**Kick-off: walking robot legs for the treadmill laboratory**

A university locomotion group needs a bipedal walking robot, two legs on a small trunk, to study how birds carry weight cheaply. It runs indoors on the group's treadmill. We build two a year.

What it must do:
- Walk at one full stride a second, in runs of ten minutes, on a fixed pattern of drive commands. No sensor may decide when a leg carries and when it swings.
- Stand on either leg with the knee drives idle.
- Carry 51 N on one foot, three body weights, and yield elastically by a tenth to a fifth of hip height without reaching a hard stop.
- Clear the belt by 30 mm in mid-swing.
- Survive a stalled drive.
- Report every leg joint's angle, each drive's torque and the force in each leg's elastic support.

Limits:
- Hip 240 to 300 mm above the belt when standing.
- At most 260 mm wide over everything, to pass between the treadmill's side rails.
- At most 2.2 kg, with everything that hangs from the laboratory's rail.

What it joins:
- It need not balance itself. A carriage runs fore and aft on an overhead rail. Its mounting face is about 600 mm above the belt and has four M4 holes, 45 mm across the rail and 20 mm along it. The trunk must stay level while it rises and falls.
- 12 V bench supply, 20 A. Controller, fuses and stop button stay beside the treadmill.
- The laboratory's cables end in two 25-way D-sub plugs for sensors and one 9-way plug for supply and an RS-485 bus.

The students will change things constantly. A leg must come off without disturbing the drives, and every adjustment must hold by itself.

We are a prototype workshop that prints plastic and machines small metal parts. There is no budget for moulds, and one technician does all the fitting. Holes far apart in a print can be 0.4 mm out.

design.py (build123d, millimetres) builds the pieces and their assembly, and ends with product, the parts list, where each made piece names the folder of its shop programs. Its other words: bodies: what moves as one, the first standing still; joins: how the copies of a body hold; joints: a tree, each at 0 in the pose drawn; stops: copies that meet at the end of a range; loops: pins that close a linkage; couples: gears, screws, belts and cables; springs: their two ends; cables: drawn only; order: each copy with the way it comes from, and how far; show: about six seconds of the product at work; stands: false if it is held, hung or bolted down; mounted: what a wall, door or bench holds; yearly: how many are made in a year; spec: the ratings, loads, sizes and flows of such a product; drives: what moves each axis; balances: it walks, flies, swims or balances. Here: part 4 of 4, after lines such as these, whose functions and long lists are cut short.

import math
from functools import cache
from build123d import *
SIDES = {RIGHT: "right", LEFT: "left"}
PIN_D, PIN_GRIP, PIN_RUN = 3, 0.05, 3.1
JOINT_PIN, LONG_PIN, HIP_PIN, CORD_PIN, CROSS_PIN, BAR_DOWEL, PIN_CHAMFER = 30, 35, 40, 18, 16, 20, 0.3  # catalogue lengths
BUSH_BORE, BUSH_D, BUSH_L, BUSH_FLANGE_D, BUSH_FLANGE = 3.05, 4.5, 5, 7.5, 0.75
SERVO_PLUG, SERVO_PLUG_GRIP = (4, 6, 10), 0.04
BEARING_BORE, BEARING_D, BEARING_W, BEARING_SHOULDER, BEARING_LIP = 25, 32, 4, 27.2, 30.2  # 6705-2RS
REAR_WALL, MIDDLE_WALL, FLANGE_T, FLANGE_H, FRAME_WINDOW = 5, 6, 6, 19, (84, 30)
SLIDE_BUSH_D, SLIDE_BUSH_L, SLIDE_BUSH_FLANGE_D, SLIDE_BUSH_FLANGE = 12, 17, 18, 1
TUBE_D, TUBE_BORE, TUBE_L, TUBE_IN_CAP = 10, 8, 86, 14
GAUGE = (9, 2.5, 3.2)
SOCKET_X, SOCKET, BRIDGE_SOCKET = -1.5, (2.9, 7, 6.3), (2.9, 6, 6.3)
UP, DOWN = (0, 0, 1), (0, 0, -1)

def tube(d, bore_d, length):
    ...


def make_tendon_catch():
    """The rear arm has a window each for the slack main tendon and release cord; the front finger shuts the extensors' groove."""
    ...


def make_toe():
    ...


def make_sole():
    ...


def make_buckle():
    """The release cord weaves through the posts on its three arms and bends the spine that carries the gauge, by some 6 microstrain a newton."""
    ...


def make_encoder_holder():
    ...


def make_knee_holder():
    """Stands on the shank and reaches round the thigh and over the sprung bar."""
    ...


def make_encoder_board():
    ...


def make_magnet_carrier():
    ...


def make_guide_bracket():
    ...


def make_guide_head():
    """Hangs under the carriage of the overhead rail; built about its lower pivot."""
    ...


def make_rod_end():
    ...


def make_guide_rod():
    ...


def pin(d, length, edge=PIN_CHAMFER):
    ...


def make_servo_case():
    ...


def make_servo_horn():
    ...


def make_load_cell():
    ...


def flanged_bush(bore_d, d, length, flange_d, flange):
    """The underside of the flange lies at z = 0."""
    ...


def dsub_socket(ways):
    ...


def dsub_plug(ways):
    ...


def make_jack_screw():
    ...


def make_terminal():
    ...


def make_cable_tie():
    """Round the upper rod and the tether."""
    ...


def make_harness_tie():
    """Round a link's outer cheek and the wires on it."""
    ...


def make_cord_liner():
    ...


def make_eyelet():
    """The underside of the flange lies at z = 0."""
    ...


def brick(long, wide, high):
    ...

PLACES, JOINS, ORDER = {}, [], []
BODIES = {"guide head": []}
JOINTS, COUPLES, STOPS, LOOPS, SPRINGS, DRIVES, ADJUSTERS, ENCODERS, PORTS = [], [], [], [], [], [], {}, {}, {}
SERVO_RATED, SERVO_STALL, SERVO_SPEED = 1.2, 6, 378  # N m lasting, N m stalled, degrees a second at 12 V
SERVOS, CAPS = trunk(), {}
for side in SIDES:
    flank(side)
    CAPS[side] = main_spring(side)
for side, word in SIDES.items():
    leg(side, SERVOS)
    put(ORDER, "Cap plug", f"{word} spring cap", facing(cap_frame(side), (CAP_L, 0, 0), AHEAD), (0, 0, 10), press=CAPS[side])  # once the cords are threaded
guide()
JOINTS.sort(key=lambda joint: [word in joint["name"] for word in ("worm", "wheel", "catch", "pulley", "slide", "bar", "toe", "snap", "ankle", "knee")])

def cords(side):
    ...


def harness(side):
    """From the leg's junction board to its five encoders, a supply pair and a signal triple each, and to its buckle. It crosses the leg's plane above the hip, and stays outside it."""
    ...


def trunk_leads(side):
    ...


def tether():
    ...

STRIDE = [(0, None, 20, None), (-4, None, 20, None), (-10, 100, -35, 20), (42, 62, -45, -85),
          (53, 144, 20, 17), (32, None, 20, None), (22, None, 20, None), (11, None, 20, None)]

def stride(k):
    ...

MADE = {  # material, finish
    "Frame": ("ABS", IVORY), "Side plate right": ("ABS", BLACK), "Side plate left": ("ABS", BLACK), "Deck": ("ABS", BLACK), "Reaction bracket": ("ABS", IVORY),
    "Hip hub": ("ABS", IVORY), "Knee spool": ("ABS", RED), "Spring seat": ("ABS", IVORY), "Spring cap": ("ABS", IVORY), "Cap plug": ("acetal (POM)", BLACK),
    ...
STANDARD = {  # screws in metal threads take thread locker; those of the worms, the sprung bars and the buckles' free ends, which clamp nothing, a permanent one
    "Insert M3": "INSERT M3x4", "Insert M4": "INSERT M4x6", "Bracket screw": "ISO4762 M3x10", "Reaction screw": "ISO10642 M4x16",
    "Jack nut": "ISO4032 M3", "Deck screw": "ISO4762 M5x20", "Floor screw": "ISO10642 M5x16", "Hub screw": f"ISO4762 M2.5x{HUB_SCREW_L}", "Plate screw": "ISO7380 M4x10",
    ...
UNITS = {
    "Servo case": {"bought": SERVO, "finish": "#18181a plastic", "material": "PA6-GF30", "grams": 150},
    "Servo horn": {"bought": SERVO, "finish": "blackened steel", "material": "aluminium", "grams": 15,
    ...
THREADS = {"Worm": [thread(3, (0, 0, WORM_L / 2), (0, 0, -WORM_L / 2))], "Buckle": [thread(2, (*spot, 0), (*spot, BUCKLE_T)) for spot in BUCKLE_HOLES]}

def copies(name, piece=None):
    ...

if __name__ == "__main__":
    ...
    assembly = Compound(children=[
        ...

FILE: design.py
        *copies("Tendon catch", make_tendon_catch()),  # Tendon catch
        *copies("Toe", make_toe()),  # Toe
        *copies("Sole", make_sole()),  # Sole
        *copies("Buckle", make_buckle()),  # Buckle
        *copies("Encoder holder", make_encoder_holder()),  # Encoder holder
        *copies("Knee holder", make_knee_holder()),  # Knee holder
        *copies("Encoder board", make_encoder_board()),  # Encoder board
        *copies("Magnet carrier", make_magnet_carrier()),  # Magnet carrier
        *copies("Guide bracket", make_guide_bracket()),  # Guide bracket
        *copies("Guide head", make_guide_head()),  # Guide head
        *copies("Rod end", make_rod_end()),  # Rod end
        *copies("Guide rod", make_guide_rod()),  # Guide rod
        *copies("Joint pin"),  # Joint pin
        *copies("Long pin"),  # Long pin
        *copies("Hip pin"),  # Hip pin
        *copies("Cord pin"),  # Cord pin
        *copies("Cross pin"),  # Cross pin
        *copies("Servo pin"),  # Servo pin
        *copies("Bar dowel"),  # Bar dowel
        *copies("Adjuster axle"),  # Adjuster axle
        *copies("Cap axle"),  # Cap axle
        *copies("Housing axle"),  # Housing axle
        *copies("Upper anchor"),  # Upper anchor
        *copies("Lower anchor"),  # Lower anchor
        *copies("Flexor anchor"),  # Flexor anchor
        *copies("Guide pin", pin(PIN_D, JOINT_PIN)),  # Guide pin
        *copies("Servo case", make_servo_case()),  # Servo case
        *copies("Servo horn", make_servo_horn()),  # Servo horn
        *copies("Servo plug", brick(SERVO_PLUG[0], SERVO_PLUG[2], SERVO_PLUG[1])),  # Servo plug
        *copies("Load cell", make_load_cell()),  # Load cell
        *copies("Bearing inner ring", tube(BEARING_SHOULDER + 1, BEARING_BORE, BEARING_W)),  # Bearing inner ring
        *copies("Bearing outer ring", tube(BEARING_D, BEARING_SHOULDER + 1.1, BEARING_W)),  # Bearing outer ring
        *copies("Bush", flanged_bush(BUSH_BORE, BUSH_D, BUSH_L, BUSH_FLANGE_D, BUSH_FLANGE)),  # Bush
        *copies("Slide bush", flanged_bush(TUBE_D + 0.08, SLIDE_BUSH_D, SLIDE_BUSH_L, SLIDE_BUSH_FLANGE_D, SLIDE_BUSH_FLANGE)),  # Slide bush
        *copies("Cord liner", make_cord_liner()),  # Cord liner
        *copies("Eyelet", make_eyelet()),  # Eyelet
        *copies("Socket 25", dsub_socket(25)),  # Socket 25
        *copies("Socket 9", dsub_socket(9)),  # Socket 9
        *copies("Plug 25", dsub_plug(25)),  # Plug 25
        *copies("Plug 9", dsub_plug(9)),  # Plug 9
        *copies("Jack screw", make_jack_screw()),  # Jack screw
        *copies("Lever terminal", make_terminal()),  # Lever terminal
        *copies("Encoder socket", brick(*SOCKET)),  # Encoder socket
        *copies("Bridge socket", brick(*BRIDGE_SOCKET)),  # Bridge socket
        *copies("Strain gauge", brick(*GAUGE)),  # Strain gauge
        *copies("Bracket dowel", pin(PIN_D, 2 * REAR_WALL)),  # Bracket dowel
        *copies("Harness tie", make_harness_tie()),  # Harness tie
        *copies("Cable tie", make_cable_tie()),  # Cable tie
        *copies("Insert M3"),  # Insert M3
        *copies("Insert M4"),  # Insert M4
        *copies("Bracket screw"),  # Bracket screw
        *copies("Reaction screw"),  # Reaction screw
        *copies("Jack nut"),  # Jack nut
        *copies("Deck screw"),  # Deck screw
        *copies("Floor screw"),  # Floor screw
        *copies("Hub screw"),  # Hub screw
        *copies("Plate screw"),  # Plate screw
        *copies("Spool screw"),  # Spool screw
        *copies("Seat screw"),  # Seat screw
        *copies("Ear screw"),  # Ear screw
        *copies("Worm screw"),  # Worm screw
        *copies("Bar washer"),  # Bar washer
        *copies("Bar screw"),  # Bar screw
        *copies("Housing screw"),  # Housing screw
        *copies("Horn screw"),  # Horn screw
        *copies("Buckle screw"),  # Buckle screw
        *copies("Thigh screw"),  # Thigh screw
        *copies("Magnet"),  # Magnet
        *copies("Encoder screw"),  # Encoder screw
        *copies("Knee encoder screw"),  # Knee encoder screw
        *copies("Hood screw"),  # Hood screw
    ])

# Electrics. Controller, digitisers, fuses and the latching stop button that cuts the 12 V stand beside the treadmill; the tether ends at the guide head.
#   12 V, 4 x 4.1 A stalled: bench supply, a 3.15 A time-lag fuse for each servo, the black supply lead with four 0.5 mm2 cores for these and two of 1 mm2 for ground.
#     Pins 1 to 4 of the 9-way socket (7.5 A each) take one red servo lead each; a wire across pins 5 to 7 takes the four black ones. Servo leads are 0.5 mm2 and end in keyed plugs.
#   RS-485: controller, a screened twisted pair of its own in the tether, pins 8 and 9, a lever terminal each for D+ and D-, a pair to each servo,
#     which holds its own driver and output encoder; there are no brakes or fans.
#   3.3 V, 0.15 A a leg: digitiser, tether bundle with its screen on the shell, the leg's 25-way socket, its junction board. 19 pins are used: 4 for the supply, clock, select, 5 for data, 8 for the bridges.
#     The board has a keyed socket for each of five encoder boards (a supply pair and an SSI triple), three load cells and the buckle's gauge (four cores each).
#     The guide's encoder has its own pair and triple at the head.
product = {
    "name": "BirdBot bipedal walking robot with tendon clutch",
    "yearly": 2,
    "pieces": {**{name: {"folder": name.lower().replace(" ", "_"), "material": material, "finish": finish, **({"threads": THREADS[name]} if name in THREADS else {})} for name, (material, finish) in MADE.items()},
               **{name: {"bought": size, **({"finish": "stainless steel"} if "screw" in name else {})} for name, size in STANDARD.items()}, **UNITS},
    "bodies": BODIES, "joins": JOINS, "joints": JOINTS, "stops": STOPS, "loops": LOOPS, "couples": COUPLES, "springs": SPRINGS, "drives": DRIVES,
    "cables": [cable for side in SIDES for cable in (*cords(side), *harness(side), *trunk_leads(side))] + tether(),
    "order": ORDER,
    "show": [stride(k + 1) for k in range(2 * len(STRIDE))],
    "balances": True,
    "stands": False, "mounted": ["Guide head-1"],
    "spec": {"grams": 1725 + 250, "volts": 12,
             "loads": [{"on": "Toe-1", "newtons": 51, "way": list(UP)}, {"joint": "right hip", "newton_metres": SERVO_STALL}]},  # three body weights on one foot; a stalled servo
}
